To: design group. Subject: fusible plug-in unit for overhead busway, 60 A

Plants that hang machines' supplies from plug-in busway need a fusible plug-in unit: a box that taps three phases from the duct and feeds one machine through a switch and three fuses. Electricians fit it with the busway live. Operators work it from the floor with a hook stick. We plan 3,000 a year.

Ratings: 600 V, 60 Hz, 60 A continuous, on systems with up to 100 kA of fault current. Dry indoor rooms.

It must fit:
- the duct, 216 mm wide, with bars 4.76 mm thick at 50.8 mm centres, gripped 68 mm behind its face; an earth bar; a locking slot beside the outlet
- hanger straps up to 4.8 mm thick
- Class R fuses to UL 248-12, 60 A 600 V, 139.7 mm long with 27 mm caps; plain fuses must not go in
- load cables of 14 to 2 AWG, through 1/2, 3/4 or 1 in conduit

Targets:
- at most 420 mm along the busway, 330 mm across it and 290 mm out from the duct's face, with the cover shut and the handle anywhere in its travel
- at most 15 kg, as it is lifted overhead
- at most 130 N on the hook stick, ON and OFF
- contact speed that does not depend on the operator

Safety:
- earth connects before the phases
- it can't be plugged in or pulled off while ON
- it can't be switched ON with the cover open
- at ON the cover stays shut against a 150 N pull at its edge, though an electrician with a tool can release it
- the cover takes a padlock with a 6 mm shackle
- fuses are dead at OFF

We are a switchgear maker with our own sheet-metal shop. Our turret press can't nest one knockout inside another.

# The design

**What the duct, the stick and the fuses ask**

Three load cases matter. The unit hangs from the duct with up to 15 kg, about 150 N, plus the pull of the stick. The handle takes 130 N at the end of either arm. The contacts carry 60 A without a break and must open and close at their own speed. The fuses clear faults, so the switch has to break load current and survive what the fuses let through.

**Fuses over the switch, not behind it**

The current runs from stab to switch, fuse, lug and cable. Laid end to end, a 120 mm switch, a 140 mm fuse and the room to bend a 2 AWG cable make a long box. I put the fuses partly in front of the switch, where they overlap it by 99 mm. The box is then 300 mm long, and 368 mm over the hanger clamps. End to end it would be 467 mm, against a limit of 420.

The price is depth. The cover stands 210 mm out from the duct, which the 290 mm limit allows. The handle and its drive take the space beside the switch, and the handle sits on that side wall.

Line power enters the back half of the switch and leaves from the front half, where the first fuse clips sit. At OFF the fuses are therefore cut off from the busway.

**Two breaks in each pole**

A blade hinged at one end gives one gap and needs a moving joint that carries current. I use a blade that turns about its middle and leaves a jaw at each end. With a 50 degree throw each gap is over 13 mm, and the two are in series. Horns on the blades part last, next to four steel splitter plates at each break.

The three copper blades are moulded into one crossbar around a steel hexagon core, with 3 mm of insulation between core and blade. The crossbar runs in a case of two halves. Both halves come from one mould.

**A spring that overtakes the hand**

If the handle drove the crossbar directly, a slow pull would draw a slow arc. Here a slotted driver on the handle's hub pushes a cam pin against a compression spring. The spring has 3.2 mm wire on a 20.8 mm mean diameter with 10 coils, so its rate is 80,000 x 3.2^4 / (8 x 20.8^3 x 10) = 11.7 N/mm. At dead centre it is squeezed 38 mm and pushes with about 440 N.

Dead centre comes at 64 of the handle's 72 degrees on the way to ON, and at 50 on the way back. The spring then throws the cam up to 42 degrees ahead of the driver, and the cam throws the crossbar.

The hardest point for the hand is about 35 degrees before dead centre: 335 N on a lever of 27.5 mm, or 9.2 Nm. That is 65 N square to the arm at either eye, 142 mm out. The arms are cranked 30 mm outward so that a hook can pass through the eyes clear of the cover's rim. At ON the upper eye stands beside the duct, 52 mm from its side.

**Locks that follow the mechanism**

The locks take their position from the moving parts, not from the handle alone.

- Cover open: a sprung bolt pins the driver to the frame. Shutting the cover pushes the bolt clear.
- Switch ON: a sprung lever hooks a keeper on the cover. The crank on the crossbar pushes it aside at OFF. At ON a screwdriver through a slot in the cover can do so.
- Plugging in: the cam moves a hook beside the stabs. Away from OFF the hook either holds the duct's wall or misses the locking slot and keeps the stabs off the bars.

A 150 N pull at the cover's edge becomes 150 x 306 / 107 = 430 N at the lever. The pull draws the barb further in. The lever's arm sees about 110 MPa, and its post less than 170 MPa.

**Gripping live bars**

Each stab has two phosphor bronze leaves, 1.21 x 30 mm, standing 3.1 mm open. The bar spreads each by 0.83 mm, which gives about 26 N a leaf. Moulded fins stand on both sides of each pair. The earth spring's lead-in meets its bar about 7 mm before the leaves grip, if the bars' edges are level and the bars stand centred between the leaves.

The jaws and fuse clips are smaller and need more spring in less length, so they are beryllium copper. Each clip has a fork. At the load end it enters the groove of the Class R cap, and at the line end it stops the cap. A plain 27 mm cap can't pass its 23.4 mm slot.

**Sheet thickness and the 15 kg limit**

The box with its line-end wall, the cover, the saddle and the pan with its leg use about 0.49 m2 of 1.52 mm steel, or 5.9 kg. At 2.28 mm they would add 2.9 kg and take the unit to 16.3 kg. Pieces with a concentrated load, such as the end wall with the hinge, are thicker.

The rooms are dry, so lapped flanges close the box without a gasket. Since knockouts can't be nested, the side away from the handle has three single ones, one for each conduit size. The handle's own side has none: the arms sweep over it, and a conduit there could stop the handle short of OFF.

**How the pieces are made at 3,000 a year**

- The box goes through the turret press for its knockouts, then the brake. Most other sheet and plate parts are laser cut and bent, which needs no dies of their own.
- Leaves, jaws, clips, blades and splitters are needed by the thousand and are stamped. Bends in the spring leaves keep an inside radius of two thicknesses.
- Live parts sit on compression-moulded glass-filled polyester (BMC), which stays rigid when hot. It asks for draft and no undercuts. Thread-cutting screws go into moulded pilot holes.
- Hub, sleeve and pins are turned. Lugs are sawn from an aluminium extrusion.
- Fuses, hinge, bronze bush, grommets, screws, rivets, and clinch nuts and studs are bought.

**Building the current path in the open**

1. Weld the saddle and guide plates to the box, rivet and weld the end walls, and paint. Fit the earth parts and the catch.
2. Build the drive on its frame, with a pin holding the spring, and fix it in the box. Add hub and handle.
3. Build switch, load base, stabs and leads on a stepped pan on the bench, where every joint can be torqued.
4. Screw the pan into the box, then fit the finned insulator over the stabs.
5. Add the hanger clamps, fuses and cover.

**Check against the brief**

- Size: met. 393 mm along the busway, as the handle's arm swings out past the line-end clamp, 291 mm across, and 259 mm out with the handle at ON.
- Mass: met, 13.4 kg.
- Stick force: met to ON, and met to OFF before friction, which is to be tested. With the box under the duct, a pull on the eye toward the load end switches ON with about 67 N. A pull on the other eye switches OFF. It is hardest at the start, where that arm stands 32 degrees off the vertical: 8.1 Nm on a lever of 142 x sin 32° = 75 mm takes 108 N straight down, which leaves 22 N for friction. An arm of 60 mm would take about 250 N.
- Contact speed: missed at the end of each throw; load breaking is to be tested. The spring drives the throw once past dead centre, but a hand that holds the handle back can hold up the last 22 degrees of opening and the last 8 of closing. The driver's slot must free the cam for 64 degrees instead of 42, all the way from dead centre to OFF. The handle then needs a longer swing, which has to be worked out: over 14 degrees more at the OFF end, or it could get there with the contacts welded shut; as it hangs loose in that stretch, the cover bolt must catch the driver anywhere in it.
- 60 A continuous: to be tested. The tightest section is the pair of clip arms, 60 / (2 x 11 x 0.76) = 3.6 A/mm2. I estimate 30 W of loss.
- 600 V insulation and 100 kA with Class R fuses: to be tested.
- Duct: met on size. The guide plates leave 0.7 mm a side. Earth first is to be tested on the duct.
- Hanger straps: met on thickness, the clamps open 5 mm against 4.8 mm. Their hold isn't shown: the grip of the clamp screws, and of the single screw in each bracket's slot, must be worked out for 150 N of weight plus 130 N of pull, then tested.
- Fuses: met, and plain ones are refused. They are dead at OFF.
- Cables and conduit: met. Lug bores are 10 mm, for a 2 AWG conductor of 7.4 mm, with 67 mm to the end wall for bending, where NEC table 312.6(A) asks 64 mm.
- Plugging lock and open-cover lock: provided, to be tested on the duct and under full handle force.
- Cover at ON: it lifts about 1.6 degrees before the hook holds. The keeper's joint and the frame are to be tested at 150 N.
- Padlock: met, the catch has a 10 mm hole.
- Dry rooms: met. The box is not sealed.

One more weak spot remains. The line jaws stay live inside their case while the unit is plugged in, even at OFF with the cover open. The case's vents are 9 mm wide, too narrow for a 12 mm test finger but not for a tool. This stays open until the line-end vents have a baffle that still lets the arc's gas out, and the box a warning; neither is in the model yet.

The model that follows still has the 42 degree slot. It also lacks the longer handle swing and a cover bolt that catches the driver anywhere in the loose stretch. All of these hold up its release.

design.py (build123d, millimetres) builds the pieces and their assembly, and ends with product, the parts list, where each made piece names the folder of its shop programs. Its other words: bodies: what moves as one, the first standing still; joins: how the copies of a body hold; joints: a tree, each at 0 in the pose drawn; stops: copies that meet at the end of a range; loops: pins that close a linkage; followers: pushed along until they touch; springs: their two ends; order: each copy with the way it comes from, and how far; show: about six seconds of the product at work; stands: false if it is held, hung or bolted down; mounted: what a wall, door or bench holds; pushed: stays until it is moved on; bends: pressed aside as the other moves; part_of: the larger machine; yearly: how many are made in a year; spec: the ratings, loads, sizes and flows of such a product; tools: tool points with their payload; harnesses: wires and cables with their ends, holds and runs, cut to length. Part 1 of 2:

FILE: design.py
"""Fusible busway plug, 60 A, 600 V, three poles, switched off.

x runs from the back wall to the cover and y from the line end to the load end.
Heights count from the middle of the box.
"""
from math import atan2, copysign, cos, degrees, dist, radians, sin, tan

from build123d import *


# Stock
FOIL, LEAF, SHEET, STRIP, MEDIUM, PLATE, BAR = 0.76, 1.21, 1.52, 1.9, 2.28, 3.04, 4.76
HALF, BEND = SHEET / 2, 2 * SHEET
PLAY, RUNNING, DRAFT = 0.3, 0.08, 1
RIVET_HOLE, JAW_HOLE, HUB_HOLE, PILOT = 4.2, 3.2, 5.3, 3.8
CONICAL, PALM, RING = 1.2, 2, 1  # conical washer, and the ring terminals of a line lead and of the cover bond
CLEAR = {4: 4.5, 5: 5.5}
CLINCH = {4: 5.4, 5: 6.4}
NUT = {5: (8, 4.7), 6: (10, 5.2)}  # across flats and height

# Enclosure
DEPTH, LENGTH, TOP, RIM = 178.5, 300, 125, 20
COVER_GAP, COVER_RIM = 1.5, 17
LIFT = TOP + COVER_GAP + SHEET
WALL_RIVETS = [(x, side * z) for x, z in ((41, 114), (137, 114), (9, 65)) for side in (1, -1)]
WALL_HOLES = [(26, z) for z in (-80, 0, 80)]
TOP_HOLE = (76, 194)
SHEARED = 0.8  # knockouts and pegs; the knockouts are single, as the turret press can't nest a second one
ENTRIES, ENTRY_Y = {22.2: 38, 28.2: 86, 35: 140}, 272  # for 1/2, 3/4 and 1 in conduit, in the side away from the handle
BACK_WINDOW = [(34, -90), (182, -90), (182, 53), (90, 53), (90, 62), (34, 62)]
HINGE_X, HINGE_Y, HINGE_LEAF = 159.5, LENGTH + COVER_GAP + SHEET, 1.5
HINGE_SCREWS = [(134, z) for z in (-80, 0, 80)]
EARTH_LUG, WALL_STUD, COVER_STUD = (277, -20), (146, 45), (266, 0)
PEG = 4  # two half-sheared pegs keep the earth lug from turning

# Duct side: the busway maker's own faces, for a duct 216 wide with bars 4.76 thick at 2 in centres
SADDLE_DEPTH, SADDLE_TOP, SADDLE_INSET, LIP_TOP, LIP = 30, 90, 5, 120, 7
GUIDE_TOP, GUIDE_REACH, GUIDE_WIDTH = 111, 114, 71
STAB_Y, STAB_PITCH = 51, 50.8
STABS = [-STAB_PITCH, 0, STAB_PITCH]
FIN_WIDTH, FIN_REACH, FIN_GAP, FLANGE = 54, 88, 9, 4
STAB_WIDTH, STAB_CREST, STAB_RIVETS, STAB_FOOT, STAB_HEEL = 30, 68, (36, 48), 10, -22
STAB_TERMINAL, STAB_FIXING = (8, -15), (-6, -15)
INSULATOR_SCREWS = [(y, z) for y in (-35, 50) for z in (-70, 70)]
ACCESS_PITCH, EARTH_X = 24, -20

# Hanger clamps
LINE_CLAMP, CLAMP_TILT, CLAMP_WIDTH, CLAMP_REACH = (105, -67), 27, 40, 34
LOAD_CLAMP = (85, LINE_CLAMP[1])
CLAMP_DROP, CLAMP_GAP, CLAMP_SCREW = 12, 5, 20

# Handle and toggle
AXIS_X, AXIS_Y, HANDLE_OFF = 90, 102, 104
HANDLE_WIDTH, HANDLE_STOCK, ARM, POINTER, EYE, STEP, RISE = 38, 3.42, 142, 60, 23, 24.5, 30
HUB, HUB_RIM, HUB_FLANGE, HUB_STUD, HUB_SCREWS = 34.5, 40.5, 2.5, 15, [(0, 11), (0, -11)]
# The handle pushes the cam over dead centre; the spring then throws the cam ahead of it, and the crossbar with the cam
SWING, FLIGHT, THROW, DEAD_CENTRE, WIND_UP = 72, 42, 50, 108, 64
CAM_SWING, BLADE_OFF, CAM_OFF = SWING + FLIGHT, 90 + THROW, DEAD_CENTRE + WIND_UP
PICK_UP = CAM_OFF - CAM_SWING + THROW  # where the cam pin meets the crank on its way to ON
CAM_R, LOBE_R, PIN_R, POST_R, DRIVER_R, STOP_WIDTH = 24, 30, 36, 107, 47, 16
PIN, COLLAR, GROOVE, GROOVE_WIDTH, PIN_END = 10, 15, 9, 1.15, 2  # DIN 6799 groove
SPINDLE, SLEEVE, SLEEVE_COLLAR, BEARING, BEARING_LENGTH = 12, 16, 25, 20, 20  # ISO 2795 bush
DRIVER_Z, SHELF_Z, ROD_Z, BOLT_Z, CRANK_Z = 108, 101, 86, 83, 71
CAM_Z, HOOK_Z = SHELF_Z - 2 * PLAY - PLATE, ROD_Z - PLATE - PLAY / 2
BEARING_Z = SHELF_Z - PLAY - BEARING_LENGTH
HUB_LENGTH, SPINDLE_GROOVE = TOP - DRIVER_Z - BAR, TOP - BEARING_Z + 2 * PLAY
SLEEVE_LENGTH, SLEEVE_HEAD = SHELF_Z + PLATE - BEARING_Z, DRIVER_Z - PLAY - SHELF_Z - PLATE
ROD_WIDTH, ROD_SHOULDER, SWIVEL_BACK, SWIVEL_WIDTH, FITTING_HOLE = 17, 10, 14, 26, 11
HORN, HORN_R, CRANK_STOPS = 14, 54, [-0.5, THROW + 0.5]
FRAME_RIVETS = [(158, 114), (158, 169)]
FRAME_TABS, FRAME_SCREW_Z, TAB = (108, 178), 61, 20
MAIN_SPRING = {"wire": 3.2, "outer": 24, "active_coils": 10, "free_length": 85}

# Interlocks and cover catch
RETURN_SPRING = {"wire": 1, "outer": 12, "active_coils": 8, "free_length": 42}
RETURN_LENGTH, NIB, NIB_LENGTH = 28, 4.3, 5
BOLT_Y, BOLT_HEIGHT, BOLT_TRAVEL, BOLT_GUIDE, TOOTH_X = 86, 8, 7.5, 137, 43.5
LEVER_SWING, LEVER_TAIL, LEVER_SPRING, KEEPER_Y, KEEPER_X, HOOK_PLAY = 4, 7, 157, 196, 160, 2.5
HOOK_X, HOOK_Y, HOOK_SPRING, HOOK_REACH, HOOK_SWING, NOSE = 28, 62, 36, 48, 6, 5
RELEASE_SLOT, KEEPER_RIVET = (186.5, CRANK_Z), (186, 48)
CATCH_X, CATCH_Y, CATCH_Z, CATCH_SWING = 144, 7, 11, 12
CATCH_NECK, CATCH_CHIN, CATCH_BELLY, CATCH_SPRING = -6, (49, -21), -24, 23
BUSH_NECK, BUSH_COLLAR, BUSH_LENGTH = 7, CATCH_Y - SHEET - 0.1, CATCH_Y - SHEET + MEDIUM + 0.2

# Switch
POLE_PITCH, TOP_POLE = 57, 41
POLES = [TOP_POLE - i * POLE_PITCH for i in (2, 1, 0)]
WALLS = [TOP_POLE + 18.5 - i * POLE_PITCH for i in (3, 2, 1, 0)]
WALL, PARTITION, CASE_HALF, CHAMBER, BARRIER, EAR, BOSS = 4, 6, 60, 34, 33, 6, 11
CASE_HEIGHT = CHAMBER + WALL
FOOT_ROWS = (WALLS[0] + 3.5, WALLS[-1] - 3.5)
CASE_FEET = [(y, z) for y in (-50, 50) for z in FOOT_ROWS]
CASE_EARS = [(y, z) for y in (-68, 68) for z in WALLS[1:3]]
JOURNAL, CORE, CORE_ENDS, BLADE_R = 20, 9.525, (WALLS[0] - 6, CRANK_Z + 2), 42
JAW_R, JAW_RIVETS, STRAP_WIDTH, STRAP_OFFSET, TERMINAL, CLIP_TAIL = 34, (18, 29), 16, -15, -32, 13
CONTACT_SCREWS = (TERMINAL + CLIP_TAIL, JAW_R)
CHUTE_BACK, CHUTE_DEPTH, CHUTE_HEIGHT, CHUTE_HALF, CHUTE_TENON = 55.5, 26, 30, 9.5, 8
SPLITTERS, SPLITTER_HALF, SPLITTER_SEAT = (7.5, 12.5, 17.5, 22.5), 7.5, 2
SHIELD, LOAD_FOOT, PAN_WIDTH, PAN_END = 1, 20, 176, 246
PAN_X, STEP_X = AXIS_X - CASE_HEIGHT - BARRIER - SHIELD, AXIS_X + CASE_HEIGHT - LOAD_FOOT
STAB_DECK = SADDLE_DEPTH + PAN_X - SHEET
PAN_SCREWS = [(y, z) for y in (26, PAN_END + 10) for z in (-78, 40)]
LEAD_HOLES, LEAD_HOLE = [(172, z) for z in (-77, -23, 31)], 30
BOX_NUTS = PAN_SCREWS + [(y, FRAME_SCREW_Z) for y in FRAME_TABS] + [EARTH_LUG]

# Fuses: UL 248-12 Class R, 60 A, 600 V
FUSE_LENGTH, CAP, CAP_LENGTH, CAP_GROOVE = 139.7, 27, 15.9, 4.7
CLIP_WIDTH, CLIP_AXIS, CLIP_ARMS, CLIP_FORK, CLIP_PINCH, CLIP_WRAP = 11, 20, 2, 8.5, 0.8, 20
FUSE_START = TERMINAL - CLIP_FORK + 1.2
LOAD_Y = FUSE_START + FUSE_LENGTH - CAP_GROOVE - CLIP_FORK
STRAP_LUG, NUT_BOSS, NUT_ROOM = 19, 14, 11.5
LOAD_FEET = [(y, z) for y in (15, 37) for z in FOOT_ROWS]
BASE_SCREWS = [(AXIS_Y + y, z) for y, z in CASE_FEET]
STEP_SCREWS = [(AXIS_Y + LOAD_Y + y, z) for y, z in LOAD_FEET]
LUG_TANG, LUG_HEIGHT, LUG_SCREW, LUG_AXIS, LUG_BORE = 3, 26, 14, 9, 10  # 14 to 2 AWG
LUG_SECTION = [(-6, 0), (22, 0), (22, LUG_HEIGHT), (6, LUG_HEIGHT), (6, LUG_TANG), (-6, LUG_TANG)]

UP = (Align.CENTER, Align.CENTER, Align.MIN)
DOWN = (Align.CENTER, Align.CENTER, Align.MAX)
CUT = Mode.SUBTRACT


def about_axis(radius, angle):
    return AXIS_X + radius * cos(radians(angle)), AXIS_Y + radius * sin(radians(angle))


def turned(points, angle):
    return [Vector(point).rotate(Axis.Z, angle) for point in points]


PIN_AT = about_axis(PIN_R, CAM_OFF)
POST_X, POST_Y = about_axis(POST_R, DEAD_CENTRE)
ROD_SPAN = dist(PIN_AT, (POST_X, POST_Y))
ROD_ANGLE = degrees(atan2(POST_Y - PIN_AT[1], POST_X - PIN_AT[0]))
MAIN_LENGTH = ROD_SPAN - ROD_SHOULDER - SWIVEL_BACK
HORN_ROOT, HORN_TIP = turned([(x, -(PIN + HORN) / 2) for x in (0, HORN_R)], PICK_UP)
# Lengths of tenon, collar, neck and end
CAM_PIN = (DRIVER_Z + BAR - CAM_Z, CAM_Z - ROD_Z - (PLATE + PLAY) / 2, 2 * PLATE + PLAY + 0.1, 11)
HOOK_POST = (PLATE, SHELF_Z - HOOK_Z - (PLATE + PLAY) / 2, PLATE + PLAY, PIN_END)
POST = (PLATE, SHELF_Z - ROD_Z - SWIVEL_WIDTH / 2 - PLAY, ROD_Z + SWIVEL_WIDTH / 2 + PLAY - CRANK_Z + PLATE / 2 + 0.1, PIN_END)


# Features that several pieces share

def bent(plane, path, width, thickness=SHEET, radius=None):
    """Strip bent along a centre line, to the radius on that line; one thickness inside unless given."""
    path = [Vector(point) for point in path]
    lefts = [Vector(a.Y - b.Y, b.X - a.X).normalized() for a, b in zip(path, path[1:])]
    mitres = [(a + b) * thickness / 2 / (1 + a.dot(b)) for a, b in zip(lefts[:1] + lefts, lefts + lefts[-1:])]
    radii = radius if isinstance(radius, list) else [radius or 1.5 * thickness] * len(path)
    with BuildPart() as strip:
        with BuildSketch(plane) as section:
            add(outline([p + m for p, m in zip(path, mitres)] + [p - m for p, m in zip(path, mitres)][::-1]))
            for corner, mitre, middle, before, after in zip(path[1:], mitres[1:], radii, lefts, lefts[1:]):
                inward = mitre if before.cross(after).Z > 0 else -mitre
                fillet(section.vertices().sort_by_distance(corner - inward)[0], middle + thickness / 2)
                fillet(section.vertices().sort_by_distance(corner + inward)[0], middle - thickness / 2)
        extrude(amount=width / 2, both=True)
    return strip.part


def outline(points, corner=0):
    with BuildSketch() as shape:
        with BuildLine():
            Polyline(points, close=True)
        make_face()
        if corner:
            fillet(shape.vertices(), corner)
    return shape.sketch


def panel(x0, x1, y0, y1, corner=0):
    return outline([(x0, y0), (x1, y0), (x1, y1), (x0, y1)], corner)


def circles(places, d):
    with BuildSketch() as shape:
        with Locations(*places):
            Circle(d / 2)
    return shape.sketch


def prism(plane, height, *shapes, taper=0, both=False):
    with BuildPart() as body:
        with BuildSketch(plane):
            add(shapes)
        extrude(amount=height, taper=taper, both=both)
    return body.part


def piercing(plane, *shapes):
    """What is punched out of the sheet that lies on the plane."""
    return prism(plane, BAR, *shapes, both=True)


def drafted(start, end, *shapes, draft=DRAFT):
    """Moulded feature that narrows from one level to the other."""
    body = prism(Plane.XY, abs(end - start), *shapes, taper=draft)
    return Pos(Z=start) * (body if end > start else body.mirror(Plane.XY))


def pilots(start, end, places):
    """Holes of 0.85 to 0.9 d for thread-cutting screws in thermoset."""
    return drafted(start, end, circles(places, PILOT), draft=DRAFT / 2)


def both_sides(half):
    return half + [(x, -y) for x, y in reversed(half)]


def nut_pockets(start, end, places):
    """Seats for the terminal nuts, with blind room for the screws' tips."""
    flats, height = NUT[5]
    with BuildSketch() as seats:
        with Locations(*places):
            RegularPolygon((flats + PLAY) / 2, 6, major_radius=False)
    return drafted(start, start + copysign(height + PLAY, end - start), seats.sketch) + drafted(start, end, circles(places, 6))


def flat_slot(start, end, z, play=PLAY):
    return panel(start, end, z - PLATE / 2 - play, z + PLATE / 2 + play)


def lever_slots():
    """Guides for the tails and spring nibs of interlock lever and duct hook; the first one's near end is the lever's stop."""
    swing = radians(LEVER_SWING)
    stop = POST_Y - LEVER_TAIL / cos(swing) - POST_X * tan(swing)
    return [flat_slot(stop, POST_Y + LEVER_TAIL + 2, CRANK_Z), flat_slot(LEVER_SPRING - NIB - 5.5, LEVER_SPRING + NIB + 3, CRANK_Z),
            flat_slot(HOOK_Y - LEVER_TAIL - 1, HOOK_Y + LEVER_TAIL + 4, HOOK_Z), flat_slot(HOOK_SPRING - NIB - 1, HOOK_SPRING + NIB + 4, HOOK_Z)]


def release_slot():
    with BuildSketch() as slot:
        with Locations(RELEASE_SLOT):
            SlotOverall(9, 4)
    return slot.sketch


def bolt_slot(y, z):
    return panel(y - BAR / 2 - PLAY, y + BAR / 2 + PLAY, z - BOLT_HEIGHT / 2 - PLAY, z + BOLT_HEIGHT / 2 + PLAY)


def tooth_way(play):
    """Where the cover bolt's tooth runs, about the handle's axis."""
    side = BAR / 2 + play
    return Pos(-AXIS_X, BOLT_Y - AXIS_Y) * panel(RETURN_LENGTH - 3, TOOTH_X + BOLT_TRAVEL + 1, -side, side)


# Enclosure

def make_box():
    wall, near, far, start = TOP - HALF, SHEET + HALF, LENGTH - MEDIUM - HALF, BEND + 1
    mitre = [(BEND, BEND), (start, BEND), (start + RIM, BEND + RIM), (BEND + RIM, start + RIM), (BEND, start)]
    with BuildPart() as box:
        add(bent(Plane.XZ.offset(-(near + far) / 2), both_sides([(DEPTH, wall), (HALF, wall)]), far - near + SHEET - 2 * start))
        add(bent(Plane.XY, [(RIM, near), (HALF, near), (HALF, far), (RIM, far)], 2 * (TOP - start)))
        for side in (1, -1):
            rim = [(near, side * (TOP - RIM)), (near, side * wall), (far, side * wall), (far, side * (TOP - RIM))]
            add(bent(Plane.YZ.offset((start + DEPTH) / 2), rim, DEPTH - start))
            add(prism(Plane.XZ, -LENGTH, outline([(x, side * (TOP - z)) for x, z in mitre])), mode=CUT)
        add(prism(Plane.XZ, -LENGTH, circles(WALL_RIVETS, RIVET_HOLE)), mode=CUT)
        add(piercing(Plane.XY.offset(TOP), circles(FRAME_RIVETS + [TOP_HOLE], RIVET_HOLE), circles([(AXIS_X, AXIS_Y)], HUB + 1.5)), mode=CUT)
        add(piercing(Plane.YZ, circles(BOX_NUTS, CLINCH[5]), outline(BACK_WINDOW), *lever_slots(), bolt_slot(BOLT_Y, BOLT_Z)), mode=CUT)
        pegs = circles([(EARTH_LUG[0] + side * (STRAP_WIDTH + PEG + PLAY) / 2, EARTH_LUG[1] + 18) for side in (1, -1)], PEG)
        for outside, shapes in ((Plane.XY.offset(-TOP), [circles([(x, ENTRY_Y)], d) for d, x in ENTRIES.items()]), (Plane.YZ, [pegs])):
            add(prism(outside.offset(SHEET), SHEARED, *shapes))
            add(prism(outside, SHEARED, *shapes), mode=CUT)
    return box.part


def end_wall(thickness, clamp, *holes):
    with BuildPart() as wall:
        with BuildSketch(Plane.XZ):
            add(panel(0, DEPTH, -TOP, TOP, 2))
            add([circles(WALL_RIVETS, RIVET_HOLE), circles([clamp], CLINCH[5]), *holes], mode=CUT)
        extrude(amount=-thickness)
    return wall.part


def make_line_wall():
    return end_wall(SHEET, LINE_CLAMP, circles(WALL_HOLES + [(CATCH_X, CATCH_Z)], RIVET_HOLE))


def make_load_wall():  # thicker, as it carries the hinge
    return end_wall(MEDIUM, LOAD_CLAMP, circles(HINGE_SCREWS, CLINCH[4]), circles([WALL_STUD], 5))


def make_cover():
    edge, side, end = SHEET - COVER_RIM, LIFT - HALF, COVER_GAP + HALF
    with BuildPart() as cover:
        add(bent(Plane.XZ.offset(-LENGTH / 2), both_sides([(edge, side), (HALF, side)]), LENGTH - 0.5))
        add(bent(Plane.XY, [(edge, -end), (HALF, -end), (HALF, LENGTH + end), (edge, LENGTH + end)], 2 * TOP - 0.5))
        for level in (side, -side):  # the rims run on to close the corners
            add(prism(Plane.XY.offset(level), HALF, panel(edge, -2, -COVER_GAP, LENGTH + COVER_GAP), both=True))
        for level in (end, -LENGTH - end):
            add(prism(Plane.XZ.offset(level), HALF, panel(edge, -2, -TOP - 1, TOP + 1), both=True))
        chin = Vector(CATCH_CHIN).rotate(Axis.Z, -CATCH_SWING).Y
        catch_slot = panel(CATCH_Y - 3.8, CATCH_Y + MEDIUM + 1.2, CATCH_Z + chin - 0.2, CATCH_Z + CATCH_NECK + PLAY)
        add(piercing(Plane.YZ, catch_slot, release_slot(), circles([KEEPER_RIVET], RIVET_HOLE), circles([COVER_STUD], 5)), mode=CUT)
    return cover.part


def make_saddle():
    crown, side, lip, end = HALF - SADDLE_DEPTH, SADDLE_TOP - HALF, LIP_TOP - HALF, SADDLE_INSET + HALF
    with BuildPart() as saddle:
        hat = both_sides([(-LIP, lip), (-HALF, lip), (-HALF, side), (crown, side)])
        add(bent(Plane.XZ.offset(-LENGTH / 2), hat, LENGTH - 2 * (SADDLE_INSET + BEND) - 0.5))
        add(bent(Plane.XY, [(-1, end), (crown, end), (crown, LENGTH - end), (-1, LENGTH - end)], 2 * (SADDLE_TOP - BEND) - 0.5))
        nuts = circles([(STAB_Y + y, z) for y, z in INSULATOR_SCREWS], CLINCH[4])
        tail = flat_slot(HOOK_Y - LEVER_TAIL - 2, HOOK_Y + LEVER_TAIL + 8, HOOK_Z, 2 * PLAY)
        add(piercing(Plane.YZ.offset(crown), panel(STAB_Y - 26, STAB_Y + 41, -80, 72, 1), nuts, tail), mode=CUT)
        earth = [(EARTH_X, STAB_Y + side * ACCESS_PITCH / 2) for side in (1, -1)]
        add(piercing(Plane.XY.offset(SADDLE_TOP), circles(earth, CLINCH[4])), mode=CUT)
    return saddle.part


def make_pan():  # its step carries the load base and walls off the line leads
    low, high, step = SHEET + HALF, PAN_X - HALF, STEP_X - HALF
    with BuildPart() as pan:
        path = [(low, 18), (low, 35), (high, 35), (high, 194), (step, 194), (step, PAN_END)]
        add(bent(Plane.XY.offset(sum(FOOT_ROWS) / 2), path, PAN_WIDTH))
        add(piercing(Plane.YZ, circles(PAN_SCREWS, CLEAR[5])), mode=CUT)
        add(piercing(Plane.YZ.offset(PAN_X), circles(BASE_SCREWS, CLEAR[4]), circles(LEAD_HOLES, LEAD_HOLE)), mode=CUT)
        add(piercing(Plane.YZ.offset(STEP_X), circles(STEP_SCREWS, CLEAR[4])), mode=CUT)
    return pan.part


def make_pan_leg():
    low, high = SHEET + HALF, STEP_X - SHEET - HALF
    with BuildPart() as leg:
        add(bent(Plane.XY.offset(sum(FOOT_ROWS) / 2), [(high, PAN_END - 14), (high, PAN_END), (low, PAN_END), (low, PAN_END + 18)], 150))
        add(piercing(Plane.YZ, circles(PAN_SCREWS, CLEAR[5])), mode=CUT)
    return leg.part


def make_line_shield():  # lines the pan under the live line straps and shuts their channels
    floor, end = PAN_X + SHIELD / 2, AXIS_Y - CASE_HALF - SHIELD / 2
    with BuildPart() as shield:
        path = [(floor + BARRIER + 10, end), (floor, end), (floor, AXIS_Y + CASE_HALF)]
        add(bent(Plane.XY.offset(sum(FOOT_ROWS) / 2), path, PAN_WIDTH, SHIELD))
        add(piercing(Plane.YZ.offset(PAN_X), circles(BASE_SCREWS, CLEAR[4]), circles(LEAD_HOLES, LEAD_HOLE + 8)), mode=CUT)
    return shield.part


def make_guide_plate():  # the fitter screws it to the duct through the hole at its end
    middle = MEDIUM / 2
    with BuildPart() as guide:
        add(bent(Plane.XZ, [(-GUIDE_REACH, -middle), (-SHEET - middle, -middle), (-SHEET - middle, -18)], GUIDE_WIDTH, MEDIUM))
        fillet(guide.edges().filter_by(Axis.Z).group_by(Axis.X)[0], 4)
        access = circles([(-24, side * ACCESS_PITCH / 2) for side in (1, -1)], 18)
        add(piercing(Plane.XY, access, circles([(6 - GUIDE_REACH, 0)], CLEAR[4])), mode=CUT)
    return guide.part


def make_earth_stab():  # the earth bar presses it 4 aside; it and the earth lug sit on bare steel
    with BuildPart() as spring:
        path = [(x, z + STRIP / 2) for x, z in ((0, 0), (-25, 0), (-80, 10), (-93, 3))]
        add(bent(Plane.XZ, path, STAB_WIDTH, STRIP, 2.5 * STRIP))
        add(prism(Plane.XY, STRIP, panel(-7, 7, -19, 19, 2)))
        add(piercing(Plane.XY, circles([(0, side * ACCESS_PITCH / 2) for side in (1, -1)], CLEAR[4])), mode=CUT)
    return spring.part


def clamp_holes(screw_hole):
    with BuildSketch() as holes:
        with Locations((5.5 - CLAMP_WIDTH / 2, -14.5), (5.5 - CLAMP_WIDTH / 2, -26.5)):
            SlotOverall(9.5, 5.5, rotation=90)
        add(circles([(0, -CLAMP_SCREW)], screw_hole))
    return piercing(Plane.XY, holes.sketch)


def make_clamp_bracket():  # with its jaw it grips the fitter's hanger strap, up to 3/16 in thick
    middle, height = MEDIUM / 2, 46
    with BuildPart() as bracket:
        add(bent(Plane.YZ, [(-middle, height), (-middle, -middle), (-CLAMP_REACH, -middle)], CLAMP_WIDTH, MEDIUM))
        fillet(bracket.edges().filter_by(Axis.Z).group_by(Axis.Y)[0] + bracket.edges().filter_by(Axis.Y).group_by(Axis.Z)[-1], 4)
        add(clamp_holes(CLINCH[5]), mode=CUT)
        with BuildSketch(Plane.XZ):
            with Locations((0, CLAMP_DROP + 10)):
                SlotCenterToCenter(20, CLEAR[5], rotation=90)
        extrude(amount=MEDIUM, mode=CUT)
    return bracket.part


def make_clamp_jaw():
    middle, side, heel = MEDIUM / 2, CLAMP_WIDTH / 2, 30
    with BuildPart() as jaw:
        add(bent(Plane.YZ, [(-middle - PLAY, -heel), (-middle - PLAY, -middle), (-CLAMP_REACH, -middle)], CLAMP_WIDTH, MEDIUM))
        with BuildSketch(Plane.XZ) as taper:
            add(outline([(side, 0), (-side, 0), (-side, -12), (-10, -heel), (10, -heel), (side, -12)]))
            fillet(taper.vertices().group_by(Axis.Y)[0], 8)
        extrude(amount=CLAMP_REACH, mode=Mode.INTERSECT)
        fillet(jaw.edges().filter_by(Axis.Z).group_by(Axis.Y)[0], 4)
        add(clamp_holes(5.3), mode=CUT)
    return jaw.part


# Handle and toggle

def hub_holes():
    return piercing(Plane.XY, circles(HUB_SCREWS, HUB_HOLE), circles([(0, 0)], 6.4))


def make_handle():
    low, high, end = HANDLE_STOCK / 2, RISE + HANDLE_STOCK / 2, HANDLE_WIDTH / 2
    with BuildPart() as handle:
        path = [(-ARM, high), (-STEP, high), (-STEP, low), (STEP, low), (STEP, high), (ARM, high)]
        add(bent(Plane.XZ, path, HANDLE_WIDTH, HANDLE_STOCK))
        with Locations((-ARM, 0, high), (ARM, 0, high)):
            Cylinder(end, HANDLE_STOCK)
            Cylinder(EYE / 2, HANDLE_STOCK, mode=CUT)
        add(hub_holes(), mode=CUT)
    return handle.part


def make_pointer():
    side = 21
    with BuildPart() as pointer:
        with BuildSketch():
            add(outline([(-POINTER, 0), (-side, -side), (side, -side), (side, side), (-side, side)], 1.5))
        extrude(amount=MEDIUM)
        add(hub_holes(), mode=CUT)
    return pointer.part


def clip_groove(level, d):
    return prism(Plane.XY.offset(level), -GROOVE_WIDTH, circles([(0, 0)], d) - circles([(0, 0)], GROOVE))


def make_hub():  # its spindle runs greased in the sleeve; the wall's hole stands clear
    with BuildPart() as hub:
        Cylinder((SPINDLE - RUNNING) / 2, SPINDLE_GROOVE + GROOVE_WIDTH + PIN_END, align=DOWN)
        Cylinder(HUB / 2, HUB_LENGTH, align=DOWN)
        Cylinder(HUB_RIM / 2, HUB_FLANGE, align=UP)
        Cylinder(4.6 / 2, HUB_FLANGE + 2, align=UP)
        with Locations((0, 0, HUB_FLANGE + 2)):
            Cylinder(6 / 2, HUB_STUD - 2, align=UP)  # M6 stud above its relief
        rims = hub.edges().filter_by(GeomType.CIRCLE).sort_by(Axis.Z)
        chamfer([rims[0], rims[-1]], 0.7)
        add(clip_groove(-SPINDLE_GROOVE, SPINDLE), mode=CUT)
        with Locations(*HUB_SCREWS):
            Hole(HUB_HOLE / 2)
    return hub.part


def make_sleeve():  # the hub's spindle turns in it and the cam on it
    with BuildPart() as sleeve:
        Cylinder((SLEEVE - RUNNING) / 2, SLEEVE_LENGTH, align=DOWN)
        chamfer(sleeve.edges().sort_by(Axis.Z)[0], 0.4)
        Cylinder(SLEEVE_COLLAR / 2, SLEEVE_HEAD, align=UP)
        Hole(SPINDLE / 2)
    return sleeve.part


def pin_track(angle):
    """Curved slot whose ends let the cam pin run through the angle from OFF."""
    short = degrees(PLAY / PIN_R)
    with BuildSketch() as slot:
        with BuildLine(mode=Mode.PRIVATE):
            track = CenterArc((0, 0), PIN_R, CAM_OFF - angle + short, angle - 2 * short)
        SlotArc(track, PIN + 2 * PLAY)
    return slot.sketch


def make_driver():  # pushes the cam pin, which runs on in the slot; the notch's ends stop the handle
    side, root, beyond = STOP_WIDTH / 2, 3 - PIN_R, -2 * DRIVER_R
    with BuildPart() as driver:
        with BuildSketch():
            Circle(DRIVER_R)
            add(outline([(-side, root), (-side, beyond), *turned([(side, beyond), (side, root)], SWING)], 2), mode=CUT)
            add(outline(turned([(20, 0), (50, -80), (50, 80)], 62), 3), mode=CUT)
            add([pin_track(FLIGHT), tooth_way(1), circles([(0, 0)], SPINDLE + 0.1), circles(turned(HUB_SCREWS, HANDLE_OFF), 5)], mode=CUT)
        extrude(amount=BAR)
    return driver.part


def make_frame():
    middle, back, foot = PLATE / 2, SHEET - AXIS_X, TOP - SHEET - SHELF_Z
    guide, web = BOLT_GUIDE - AXIS_X + middle, 53
    with BuildPart() as frame:
        with BuildSketch():
            add(outline([(back + 8, -55), (-48, -55), (-26, -30), (40, -30), (40, 82), (-10, 116), (-52, 116), (back + 8, 90)], 3))
        extrude(amount=PLATE)
        for y in FRAME_TABS:
            add(bent(Plane.XZ.offset(AXIS_Y - y), [(back + 12, middle), (back + middle, middle), (back + middle, FRAME_SCREW_Z - SHELF_Z - 8)], TAB, PLATE))
        # One tab guides the cover bolt and stops the crank, the other stops the driver
        add(bent(Plane.XZ.offset(AXIS_Y - BOLT_Y), [(36, middle), (guide, middle), (guide, CRANK_Z - SHELF_Z - 2)], TAB, PLATE))
        add(bent(Plane.YZ, [(-26, middle), (-PIN_R - middle, middle), (-PIN_R - middle, 16)], STOP_WIDTH, PLATE))
        add(bent(Plane.XZ.offset(-46), [(36, middle), (web, middle), (web, foot - middle), (70, foot - middle)], 64, PLATE))
        add(prism(Plane.XY.offset(foot), -PLATE, panel(62, 78, 3, 81, 2)))
        add(piercing(Plane.XY.offset(foot), circles([(x - AXIS_X, y - AXIS_Y) for x, y in FRAME_RIVETS], RIVET_HOLE)), mode=CUT)
        add(piercing(Plane.YZ.offset(back), circles([(y - AXIS_Y, FRAME_SCREW_Z - SHELF_Z) for y in FRAME_TABS], CLEAR[5])), mode=CUT)
        add(piercing(Plane.YZ.offset(guide), bolt_slot(BOLT_Y - AXIS_Y, BOLT_Z - SHELF_Z)), mode=CUT)
        with BuildSketch():
            Circle(SLEEVE / 2)
            add(Pos(-AXIS_X, -AXIS_Y) * circles([(POST_X, POST_Y), (HOOK_X, HOOK_Y)], PIN + 0.1))
            add([tooth_way(PLAY), pin_track(CAM_SWING)])
        extrude(amount=PLATE, mode=CUT)
    return frame.part


def make_cam():  # one of two plates astride the guide rod; the lower one's lobe drives the duct hook home
    nose = 270 - CAM_OFF
    with BuildPart() as cam:
        with BuildSketch():
            with BuildLine():
                dwell = CenterArc((0, 0), LOBE_R, nose + 22, CAM_SWING - 14)
                Polyline(dwell @ 1, (0, 0), *turned([(CAM_R, 0)], nose + 5), dwell @ 0)
            make_face()
            Circle(CAM_R)
            SlotCenterPoint((PIN_R / 2, 0), (PIN_R, 0), 2 * ROD_SHOULDER - 1)
            add([circles([(0, 0)], BEARING), circles([(PIN_R, 0)], PIN + 0.1)], mode=CUT)
        extrude(amount=PLATE)
    return cam.part


def shoulder_pin(tenon, collar, neck, end):
    with BuildPart() as pin:
        with Locations((0, 0, tenon)):
            Cylinder(PIN / 2, tenon + collar + neck + GROOVE_WIDTH + end, align=DOWN)
        chamfer(pin.edges().filter_by(GeomType.CIRCLE), 0.4)
        Cylinder(COLLAR / 2, collar, align=DOWN)
        add(clip_groove(-collar - neck, PIN), mode=CUT)
    return pin.part


def make_cam_pin():
    return shoulder_pin(*CAM_PIN)


def make_post():
    return shoulder_pin(*POST)


def make_hook_post():
    return shoulder_pin(*HOOK_POST)


def make_guide_rod():  # a fitting pin through its end and the swivel holds the spring until the strut is on
    side, seat, dead_centre = ROD_WIDTH / 2, MAIN_SPRING["outer"] / 2, POST_R - PIN_R
    with BuildPart() as rod:
        with BuildSketch():
            add(outline(both_sides([(-10, -seat), (ROD_SHOULDER, -seat), (ROD_SHOULDER, -side), (ROD_SPAN + FITTING_HOLE + 5, -side)]), 0.5))
            add([circles([(0, 0)], PIN + PLAY), circles([(ROD_SPAN + FITTING_HOLE, 0)], 3.2)], mode=CUT)
            SlotCenterPoint(((dead_centre + ROD_SPAN) / 2, 0), (ROD_SPAN + 0.5, 0), PIN + PLAY, mode=CUT)
        extrude(amount=PLATE / 2, both=True)
    return rod.part


def make_swivel():
    side, back = (SWIVEL_WIDTH - STRIP) / 2, STRIP / 2 - SWIVEL_BACK
    with BuildPart() as swivel:
        add(bent(Plane.XZ, both_sides([(FITTING_HOLE + 5, side), (back, side)]), 30, STRIP))
        fillet(swivel.edges().filter_by(Axis.Z).group_by(Axis.X)[-1], 6)
        Hole((PIN + PLAY) / 2)
        with Locations((FITTING_HOLE, 0)):
            Hole(3.2 / 2)
        with BuildSketch(Plane.YZ.offset(-SWIVEL_BACK)):
            Rectangle(ROD_WIDTH + PLAY, PLATE + PLAY)
        extrude(amount=STRIP, mode=CUT)
    return swivel.part


def coil(sizes, length):
    with BuildPart() as spring:
        Cylinder(sizes["outer"] / 2, length, align=UP)
        Hole(sizes["outer"] / 2 - sizes["wire"])
    return spring.part


def make_main_spring():
    return coil(MAIN_SPRING, MAIN_LENGTH)


def make_return_spring():
    return coil(RETURN_SPRING, RETURN_LENGTH)


# Interlocks and cover catch

def make_cover_bolt():  # arches between the cam's plates; its tooth pins the driver to the frame while the cover is open
    side, seat, stop = BOLT_HEIGHT / 2, SHEET + RETURN_LENGTH, BOLT_GUIDE - BOLT_TRAVEL
    with BuildPart() as bolt:
        with BuildSketch(Plane.XZ):
            add([panel(-12, DEPTH, -side, side, 2), panel(seat, stop, -7, side + BOLT_HEIGHT, 0.5)])
            add(panel(seat, TOOTH_X, 0, DRIVER_Z + BAR - BOLT_Z, 0.5))
            add(panel(TOOTH_X, stop - 10, -10, side, 2), mode=CUT)
        extrude(amount=BAR / 2, both=True)
    return bolt.part


def make_interlock_lever():  # hooks the cover until the crank pushes it aside at OFF
    pad = AXIS_X + HORN_TIP.X - HORN / 2 - POST_X
    barb, keeper = KEEPER_X + HOOK_PLAY - POST_X, KEEPER_Y - POST_Y
    seat, spring, tip = SHEET + RETURN_LENGTH - POST_X, LEVER_SPRING - POST_Y, keeper - HOOK_PLAY
    with BuildPart() as lever:
        with BuildSketch():
            Circle(13)
            add([panel(-8 - POST_X, 0, -LEVER_TAIL, LEVER_TAIL, 2), panel(-9, 11, spring, 0)])
            add(outline([(0, keeper - 21), (barb + 11, keeper - 21), (barb + 11, keeper - 18), (barb + 3, tip),
                         (barb, tip), (barb, keeper - 9), (0, keeper - 9)], 0.5))
            add([panel(seat, pad, spring - 7, spring + 7, 0.5), panel(-8 - POST_X, seat + 2, spring - NIB, spring + NIB, 1)])
            Circle((PIN + PLAY) / 2, mode=CUT)
        extrude(amount=PLATE / 2, both=True)
    return lever.part


def make_duct_hook():
    # Away from OFF its notch holds the duct's wall, or its tip misses the duct's slot and keeps the stabs off the bars;
    # on a plug that is not pushed home it can't swing, and blocks the cam
    duct, axis, spring = -SADDLE_DEPTH - HOOK_X, AXIS_X - HOOK_X, HOOK_SPRING - HOOK_Y
    seat, nose = SHEET + RETURN_LENGTH - HOOK_X, AXIS_Y - CAM_R - NOSE - HOOK_Y
    with BuildPart() as hook:
        with BuildSketch():
            add(outline(both_sides([(duct - HOOK_REACH, -LEVER_TAIL), (-22, -LEVER_TAIL), (0, -13), (axis + 8, -5)]), 2))
            SlotCenterPoint((axis, nose / 2 + 1), (axis, nose), 2 * NOSE)
            add([panel(seat, seat + 12, spring - 7, 0, 0.5), panel(-8 - HOOK_X, seat + 2, spring - NIB, spring + NIB, 1)])
            add([panel(duct - 4, duct + 1.5, 0, LEVER_TAIL), circles([(0, 0)], PIN + PLAY)], mode=CUT)
        extrude(amount=PLATE / 2, both=True)
    return hook.part


def make_keeper():
    middle = MEDIUM / 2
    window, leg = KEEPER_X - DEPTH, KEEPER_Y + middle
    with BuildPart() as keeper:
        add(bent(Plane.XY.offset(CRANK_Z), [(-middle, KEEPER_Y - 10), (-middle, leg), (window - 6, leg)], 18, MEDIUM))
        add(prism(Plane.YZ, -MEDIUM, panel(KEEPER_Y - 19, KEEPER_Y - 3, KEEPER_RIVET[1] - 7, CRANK_Z + 12, 2)))
        add(piercing(Plane.YZ, release_slot(), circles([KEEPER_RIVET], CLEAR[4])), mode=CUT)
        add(piercing(Plane.XZ.offset(-leg), panel(window, window + 10.5, CRANK_Z - 4, CRANK_Z + 4)), mode=CUT)
    return keeper.part


def make_catch():
    barb, seat = DEPTH + SHEET + 0.6 - CATCH_X, CATCH_BELLY - RETURN_LENGTH
    with BuildPart() as catch:
        with BuildSketch(Plane.XZ):
            add(outline([(-9, 9), (-9, -9), (5, CATCH_BELLY), (5, seat - 6), (CATCH_SPRING - 8, seat - 6), (CATCH_SPRING - 8, CATCH_BELLY),
                         (36, CATCH_BELLY), CATCH_CHIN, (60, -11), (60, -8), (barb + 2, 1), (barb, 1), (barb, CATCH_NECK),
                         (26, CATCH_NECK), (9, 9)], 0.5))
            add(panel(CATCH_SPRING - NIB, CATCH_SPRING + NIB, CATCH_BELLY - NIB_LENGTH, CATCH_BELLY + 2, 1))
            add([circles([(0, 0)], BUSH_NECK + PLAY), circles([(44, -12)], 10)], mode=CUT)  # pivot and padlock
        extrude(amount=-MEDIUM)
    return catch.part


def make_catch_bush():
    with BuildPart() as bush:
        Cylinder(COLLAR / 2, BUSH_COLLAR, align=UP)
        Cylinder(BUSH_NECK / 2, BUSH_LENGTH, align=UP)
        Hole(RIVET_HOLE / 2)
    return bush.part


def make_catch_seat():  # carries the spring and stops the catch
    joggle = CATCH_Y + MEDIUM / 2 - SHEET
    with BuildPart() as seat:
        add(bent(Plane.YZ, [(joggle, 0), (joggle, -8), (HALF, HALF - joggle - 8), (HALF, -34)], 16))
        add(prism(Plane.XZ.offset(-joggle), HALF, panel(-NIB, NIB, -2, NIB_LENGTH, 1), both=True))
    return seat.part


# Mouldings: x along the busway, y across the poles, z toward the cover

def make_stab_insulator():
    side, window = FIN_WIDTH / 2, STAB_WIDTH / 2 + 0.5
    with BuildPart() as fins:
        for inner, outer, reach, corner in ((FIN_GAP, FIN_GAP + 6, FIN_REACH, 10), (-FIN_GAP - 5, -FIN_GAP, FIN_REACH - 6, 1)):
            with BuildPart():
                add(drafted(-FLANGE, -reach, panel(-side, side, inner, outer)))
                fillet(edges().filter_by(Axis.Y).group_by(Axis.Z)[0], corner)
        add(drafted(-FIN_REACH, 30 - FIN_REACH, panel(-window - 0.5, window + 0.5, -20, 20)), mode=CUT)
    with BuildPart() as insulator:
        add(drafted(0, -FLANGE, panel(-41, 56, -84, 78, 4)))
        add(drafted(0, 18, panel(-25.5, -22.5, -78, 70)))
        add(drafted(0, 3, panel(37.5, 40.5, -78, 70)))
        with Locations(*[(0, y) for y in STABS]):
            add(fins.part)
            add(drafted(0, 18, panel(-25, 40, -28.5, -25.5)))
            add(drafted(0, -FLANGE, panel(-window - 1, window + 1, 0.05 - FIN_GAP, FIN_GAP - 0.05)), mode=CUT)
        add(drafted(-FLANGE, 0, circles(INSULATOR_SCREWS, 4.7)), mode=CUT)
    return insulator.part


def post_hollows():
    return drafted(STAB_DECK, STAB_DECK - 15, *[panel(-8, STAB_TERMINAL[0], y + STAB_HEEL + 1, y - 3.5, 2) for y in STABS])


def make_stab_base():  # on the back of the pan; each post cradles a stab's foot against the push of plugging in
    deck, seat, end = STAB_DECK - WALL, STAB_FOOT + BAR, STAB_TERMINAL[0] + 4.5
    with BuildPart() as post:
        add(drafted(deck, seat - 3, panel(-12, end, STAB_HEEL - 3, 0.5, 1)))
        add(prism(Plane.YZ, STAB_WIDTH, outline([(BAR / 2, 0), (BAR / 2, seat), (STAB_HEEL - 0.1, seat), (STAB_HEEL - 0.4, 0)]) &
                  panel(-60, BAR / 2, -60, seat, 2 * BAR), both=True), mode=CUT)
        add(drafted(0, seat + PALM, panel(STAB_TERMINAL[0] - 7, end + 1, STAB_HEEL - 5, -7.5)), mode=CUT)
        add(nut_pockets(seat + PALM, seat + NUT_ROOM, [STAB_TERMINAL]), mode=CUT)
        add(pilots(seat, seat + 13, [STAB_FIXING]), mode=CUT)
    with BuildPart() as base:
        add(drafted(STAB_DECK, deck, panel(-13, 16, WALLS[0] - 3, WALLS[-1] + 3, 3)))
        add(drafted(deck, deck - 9, *[panel(x, x + 3, WALLS[0], STABS[-1] - 5) for x in (-11, end - 4)]))
        with Locations(*[(0, y) for y in STABS]):
            add(post.part)
        add(post_hollows(), mode=CUT)
        add(drafted(deck, STAB_DECK, circles([(y - STAB_Y, z) for y, z in BASE_SCREWS[:2]], 4.7)), mode=CUT)
    return base.part


def barriers(start, end, level):
    return drafted(level, level + BARRIER, *[panel(start, end, y - WALL / 2, y + WALL / 2) for y in WALLS])


def case_block(height):
    return drafted(0, height, panel(-CASE_HALF, CASE_HALF, WALLS[0] - 3, WALLS[-1] + 3, 3))


def make_switch_case():  # one half; the front one is the arc shield
    low, high = WALLS[-2] + PARTITION / 2 - TOP_POLE, WALLS[-1] - PARTITION / 2 - TOP_POLE
    back, mouth, pocket = -CHUTE_BACK - 0.7, CHUTE_DEPTH - CHUTE_BACK + 0.7, CHUTE_HALF + 0.7
    socket = (CHUTE_BACK - CHUTE_TENON - PLAY, CHUTE_BACK + PLAY)
    fixings = [(x, STRAP_OFFSET) for x in CONTACT_SCREWS]
    with BuildPart() as case:
        add(case_block(CASE_HEIGHT))
        add(barriers(3 - CASE_HALF, CASE_HALF - 3, CASE_HEIGHT))
        add(drafted(CASE_HEIGHT, CASE_HEIGHT + BARRIER, circles(CASE_FEET, BOSS)))
        add(pilots(CASE_HEIGHT + BARRIER, CASE_HEIGHT + BARRIER - 15, CASE_FEET), mode=CUT)
        with Locations(*CASE_EARS):
            add(drafted(0, EAR, panel(-10, 10, -8, 8, 1.5)))
        add(drafted(EAR, 0, circles(CASE_EARS, 5.5)), mode=CUT)
        with Locations(*[(0, y) for y in WALLS[1:3]]):  # tongue and groove line up the halves and part the poles
            add(drafted(0, -2.5, panel(13, 56, -1, 1)))
            add(drafted(0, 3, panel(-56.1, -12.9, -1.1, 1.1)), mode=CUT)
        with Locations(*[(0, y) for y in POLES]):
            for room in (panel(mouth + 3, BLADE_R + 2.5, low, high, 2), panel(mouth - 8, mouth + 5, -5, 5), panel(back, mouth, low, -pocket - 3, 2),
                         panel(*socket, -CHUTE_HALF - PLAY, CHUTE_HALF + PLAY), panel(*socket, low, -pocket - 3, 2)):
                add(drafted(0, CHAMBER, room), mode=CUT)
            add(drafted(CHAMBER, CHAMBER - 10, circles(fixings[1:], BOSS), Pos(TERMINAL, STRAP_OFFSET) * panel(-7, CLIP_TAIL + 6, -7, 7, 5)))
            add(drafted(0, CHUTE_HEIGHT + PLAY, panel(back, mouth, -pocket, pocket)), mode=CUT)
            add(drafted(0, CHUTE_HEIGHT - 3, panel(-CASE_HALF - 1, back + 2, -4.5, 4.5)), mode=CUT)  # vent behind the splitters
            add(pilots(CASE_HEIGHT, CASE_HEIGHT - 11, fixings), mode=CUT)
            add(nut_pockets(CASE_HEIGHT, CASE_HEIGHT - NUT_ROOM, [(TERMINAL, STRAP_OFFSET)]), mode=CUT)
            for way_in in (panel(JAW_R - 8.4, JAW_R + 8.4, -4.6, 3.4), panel(JAW_R - 3, JAW_R + 3, 0, 4.6)):  # for the jaw and its rivets
                add(drafted(CASE_HEIGHT, CHAMBER, way_in), mode=CUT)
        Cylinder(JOURNAL / 2, 2 * TOP, rotation=(90, 0, 0), mode=CUT)
    return case.part


def make_arc_chute():  # holds the splitters apart; its tenon stands in the other half of the case
    inside, groove, draft = SPLITTER_HALF - 1.5, SPLITTER_HALF + PLAY, DRAFT / 2
    with BuildPart() as chute:
        add(drafted(0, CHUTE_DEPTH, panel(-CHUTE_TENON, CHUTE_HEIGHT, -CHUTE_HALF, CHUTE_HALF), draft=draft))
        for end, room in ((CHUTE_TENON, panel(-2 * CHUTE_TENON, PLAY, -2 * CHUTE_HALF, 2 * CHUTE_HALF)),
                          (CHUTE_TENON, panel(-1, CHUTE_HEIGHT + 1, -inside, inside)), (0, panel(3, CHUTE_HEIGHT - 3, -inside, inside))):
            add(drafted(CHUTE_DEPTH, end, room, draft=draft), mode=CUT)
        add(drafted(CHUTE_DEPTH, SPLITTER_SEAT, *[panel(x - 0.85, x + 0.85, -groove, groove) for x in SPLITTERS], draft=draft), mode=CUT)
    return chute.part


def make_load_base():
    start, end, rib = -CLIP_TAIL - 8, STRAP_LUG + 26, STRAP_WIDTH / 2 + PLAY
    with BuildPart() as base:
        add(drafted(-WALL, 0, panel(start, end, WALLS[0] - 3, WALLS[-1] + 3, 3)))
        add(barriers(start + 3, end - 3, 0))
        add(drafted(-WALL, -LOAD_FOOT, circles(LOAD_FEET, BOSS)))
        add(drafted(-WALL, -LOAD_FOOT, *[panel(x - 2, x + 2, *FOOT_ROWS) for x in (STRAP_LUG / 2, LOAD_FEET[-1][0])]))
        add(pilots(-LOAD_FOOT, 15.5 - LOAD_FOOT, LOAD_FEET), mode=CUT)
        with Locations(*[(0, y + STRAP_OFFSET) for y in POLES]):
            add(drafted(0, 7, panel(14, end - 3, rib, rib + 3), panel(14, end - 3, -rib - 3, -rib)))  # keep strap and lug from turning
            add(drafted(-WALL, -14, panel(-CLIP_TAIL - 6, STRAP_LUG + 7, -NUT_BOSS / 2, NUT_BOSS / 2, 5)))
            add(nut_pockets(0, -NUT_ROOM, [(0, 0), (STRAP_LUG, 0)]), mode=CUT)
            add(pilots(0, -11, [(-CLIP_TAIL, 0)]), mode=CUT)
    return base.part


def make_blade():  # its horns touch first and part last, inside the splitters and away from the working faces
    with BuildPart() as blade:
        with BuildSketch() as shape:
            Circle(14)
            with PolarLocations(0, 2):
                add(outline([(0, -3.5), (27, -3.5), (BLADE_R - 1, -9), (BLADE_R, 1), (33, 7.5), (0, 7.5)], 2))
            fillet(shape.vertices().filter_by_position(Axis.X, -14, 14), 2)
            Circle(8.5, mode=CUT)  # 3 of insulation round the core
        extrude(amount=MEDIUM / 2, both=True)
    return blade.part


def make_crossbar_core():
    with BuildPart() as core:
        with BuildSketch(Plane.XY.offset(CORE_ENDS[0])):
            RegularPolygon(CORE / 2, 6, major_radius=False)
        extrude(amount=CORE_ENDS[1] - CORE_ENDS[0])
    return core.part


def make_crank():  # the cam pin runs between its two horns; its two shoulders meet the frame's tab
    near, far = (BOLT_Y - AXIS_Y + side * TAB / 2 for side in (-1, 1))
    reach, pin = BOLT_GUIDE - AXIS_X + 6, PIN / 2 + 0.1
    with BuildPart() as crank:
        with BuildSketch():
            add(outline([*turned([(24, pin), (PIN_R + 6, pin), (PIN_R + 6, 15)], CAM_OFF),
                         *turned([(reach, near - 12), (reach, near), (reach - 14, near)], CRANK_STOPS[0]),
                         *turned([(24, far), (reach, far), (reach, far + 10)], CRANK_STOPS[1]), HORN_TIP / 2], 2))
            SlotCenterPoint((HORN_ROOT + HORN_TIP) / 2, HORN_TIP, HORN)
            RegularPolygon((CORE + 0.1) / 2, 6, major_radius=False, rotation=BLADE_OFF, mode=CUT)
        extrude(amount=PLATE / 2, both=True)
    return crank.part


def make_crossbar():
    shaft, clear = (JOURNAL - PLAY) / 2, PARTITION / 2 + 2.5
    collars = [(z, 17, 5) for z in POLES] + [(z + clear, 14, 1.5) for z in WALLS[:-1]] + [(z - clear, 14, 1.5) for z in WALLS[1:]]
    with BuildPart() as bar:
        with BuildSketch(Plane.XZ):
            add(outline([(0, WALLS[0] - 4), (shaft, WALLS[0] - 3), (shaft, WALLS[-1] + 3), (0, WALLS[-1] + 4)]))
            for z, radius, side in collars:
                with Locations((0, z)):
                    add(outline(both_sides([(0, -side - 1), (radius, -side)])))
        revolve(axis=Axis.Z)
        add(make_crossbar_core(), mode=CUT)
        with Locations(*[(0, 0, z) for z in POLES]):
            add(make_blade(), mode=CUT)
    return bar.part


# Current path

def contact_leaf(thickness, width, path, rivets, hole):
    with BuildPart() as leaf:
        add(bent(Plane.YZ, path, width, thickness, 2.5 * thickness))
        add(piercing(Plane.XZ, circles([(0, z) for z in rivets], hole)), mode=CUT)
    return leaf.part


def make_stab_leaf():  # the pair stands 3.1 open and is spread by the bar
    flat = (BAR + LEAF) / 2
    return contact_leaf(LEAF, STAB_WIDTH, [(flat, 56), (flat, 10), (2.1, 0), (8, -14)], STAB_RIVETS, RIVET_HOLE)


def make_jaw_leaf():  # the pair stands 1 open and is spread by the blade
    flat = (PLATE + FOIL) / 2
    return contact_leaf(FOIL, STRAP_WIDTH, [(flat, 34), (flat, 5), (0.75, -0.5), (2.4, -4)], JAW_RIVETS, JAW_HOLE)


def make_stab():
    middle = STAB_FOOT + BAR / 2
    with BuildPart() as stab:
        add(bent(Plane.YZ, [(0, STAB_RIVETS[0] - STAB_CREST - 10), (0, middle), (STAB_HEEL, middle)], STAB_WIDTH, BAR))
        add(piercing(Plane.XZ, circles([(0, z - STAB_CREST) for z in STAB_RIVETS], RIVET_HOLE)), mode=CUT)
        add(piercing(Plane.XY.offset(STAB_FOOT), circles([STAB_TERMINAL], CLEAR[5]), circles([STAB_FIXING], CLEAR[4])), mode=CUT)
    return stab.part


def make_contact():
    side, top = STRAP_WIDTH / 2, CASE_HEIGHT + PLATE / 2
    with BuildPart() as contact:
        add(bent(Plane.YZ.offset(JAW_R), [(0, 11.5), (0, top), (STRAP_OFFSET, top)], STRAP_WIDTH, PLATE))
        add(prism(Plane.XY.offset(CASE_HEIGHT), PLATE, panel(TERMINAL - 9, JAW_R + side + 3, STRAP_OFFSET - side, STRAP_OFFSET + side, 2)))
        add(piercing(Plane.XZ, circles([(JAW_R, z) for z in JAW_RIVETS], JAW_HOLE)), mode=CUT)
        add(piercing(Plane.XY.offset(CASE_HEIGHT), circles([(TERMINAL, STRAP_OFFSET)], CLEAR[5]),
                     circles([(x, STRAP_OFFSET) for x in CONTACT_SCREWS], CLEAR[4])), mode=CUT)
    return contact.part


def make_splitter():  # its notch draws the arc in from the blade's horn
    length, tip = CHUTE_DEPTH - SPLITTER_SEAT, CHUTE_BACK - SPLITTER_SEAT - BLADE_R
    with BuildPart() as splitter:
        with BuildSketch():
            add(outline([(tip - 5, 0), *both_sides([(tip, 2.8), (length, 3.5), (length, SPLITTER_HALF), (0, SPLITTER_HALF)])], 0.8))
        extrude(amount=LEAF / 2, both=True)
    return splitter.part


def make_fuse_clip():  # the fork enters the Class R groove at one end and stops the cap at the other
    seat, wrap = (CAP + FOIL) / 2, radians(CLIP_WRAP)
    waist = Vector(seat / cos(wrap) - CLIP_PINCH, CLIP_AXIS)
    root = Vector(waist.X - (CLIP_AXIS - FOIL / 2) * tan(wrap), FOIL / 2)
    throat = waist + Vector(0, 7).rotate(Axis.Z, CLIP_WRAP)
    arm = [root, waist, throat, throat + (2.5, 3.5)]
    tight, wide = 2.5 * FOIL, 3.5 * FOIL
    with BuildPart() as clip:
        add(bent(Plane.YZ.offset(CLIP_ARMS), [(-p.X, p.Y) for p in reversed(arm)] + arm, CLIP_WIDTH, FOIL, [tight, seat, tight] * 2))
        add(prism(Plane.XY, FOIL, panel(CLIP_FORK - wide - 0.3, CLIP_FORK, -5.2, 5.2, 0.5)), mode=CUT)  # bend relief
        add(bent(Plane.XZ, [(0, FOIL / 2), (CLIP_FORK, FOIL / 2), (CLIP_FORK, 6)], 8, FOIL, wide))
        add(prism(Plane.XY, FOIL, panel(-CLIP_TAIL - 5, 0, -5.2, 5.2, 2)))  # the strap's screw holds this tail in line
        with BuildSketch(Plane.YZ.offset(CLIP_FORK)):
            add(panel(-15.5, 15.5, 3.5, CLIP_AXIS + 4, 2))
            SlotCenterPoint((0, CLIP_AXIS + 5), (0, CLIP_AXIS), 23.4, mode=CUT)
        extrude(amount=FOIL / 2, both=True)
        add(piercing(Plane.XY, circles([(0, 0)], 5.2), circles([(-CLIP_TAIL, 0)], 4.3)), mode=CUT)
    return clip.part


def make_load_strap():
    with BuildPart() as strap:
        with BuildSketch():
            add(panel(-CLIP_TAIL - 7, STRAP_LUG + 22, -STRAP_WIDTH / 2, STRAP_WIDTH / 2, 2))
            add([circles([(0, 0), (STRAP_LUG, 0)], CLEAR[5]), circles([(-CLIP_TAIL, 0)], CLEAR[4])], mode=CUT)
        extrude(amount=PLATE)
    return strap.part


def make_lug():
    with BuildPart() as lug:
        with BuildSketch(Plane.XZ):
            add(outline(LUG_SECTION))
        extrude(amount=STRAP_WIDTH / 2, both=True)
        add(prism(Plane.YZ, 2 * LUG_SCREW, circles([(0, LUG_AXIS)], LUG_BORE)), mode=CUT)
        with Locations((LUG_SCREW, 0, LUG_AXIS)):
            Cylinder(8 / 2, LUG_HEIGHT, align=UP, mode=CUT)
        Hole(CLEAR[5] / 2)
    return lug.part


# Bought parts

def make_fuse():
    with BuildPart() as fuse:
        Cylinder(25.4 / 2, FUSE_LENGTH, align=UP)
        with Locations((0, 0, 0), (0, 0, FUSE_LENGTH - CAP_LENGTH)):
            Cylinder(CAP / 2, CAP_LENGTH, align=UP)
        with BuildSketch(Plane.XY.offset(FUSE_LENGTH - CAP_GROOVE)):
            Circle(CAP / 2)
            Circle(22.6 / 2, mode=CUT)
        extrude(amount=1.2, both=True, mode=CUT)
    return fuse.part

def make_hinge(moving):
    knuckle, pitch, length = HINGE_Y - LENGTH, 40, 200
    own, other = (2, 3) if moving else (3, 2)
    with BuildPart() as hinge:
        with BuildSketch():
            Circle(knuckle)
            add(panel(0, 17, 0, HINGE_LEAF) if moving else panel(-32, 0, -knuckle, HINGE_LEAF - knuckle))
        extrude(amount=length / 2, both=True)
        with Locations(*[(0, 0, (2 * i + 1 - other) * pitch) for i in range(other)]):
            Cylinder(knuckle + PLAY, pitch + 0.1, mode=CUT)
        if moving:
            Hole(1.55)
        else:
            Cylinder(1.5, length)
            add(piercing(Plane.XZ, circles([(x - HINGE_X, z) for x, z in HINGE_SCREWS], CLEAR[4])), mode=CUT)
    return hinge.part
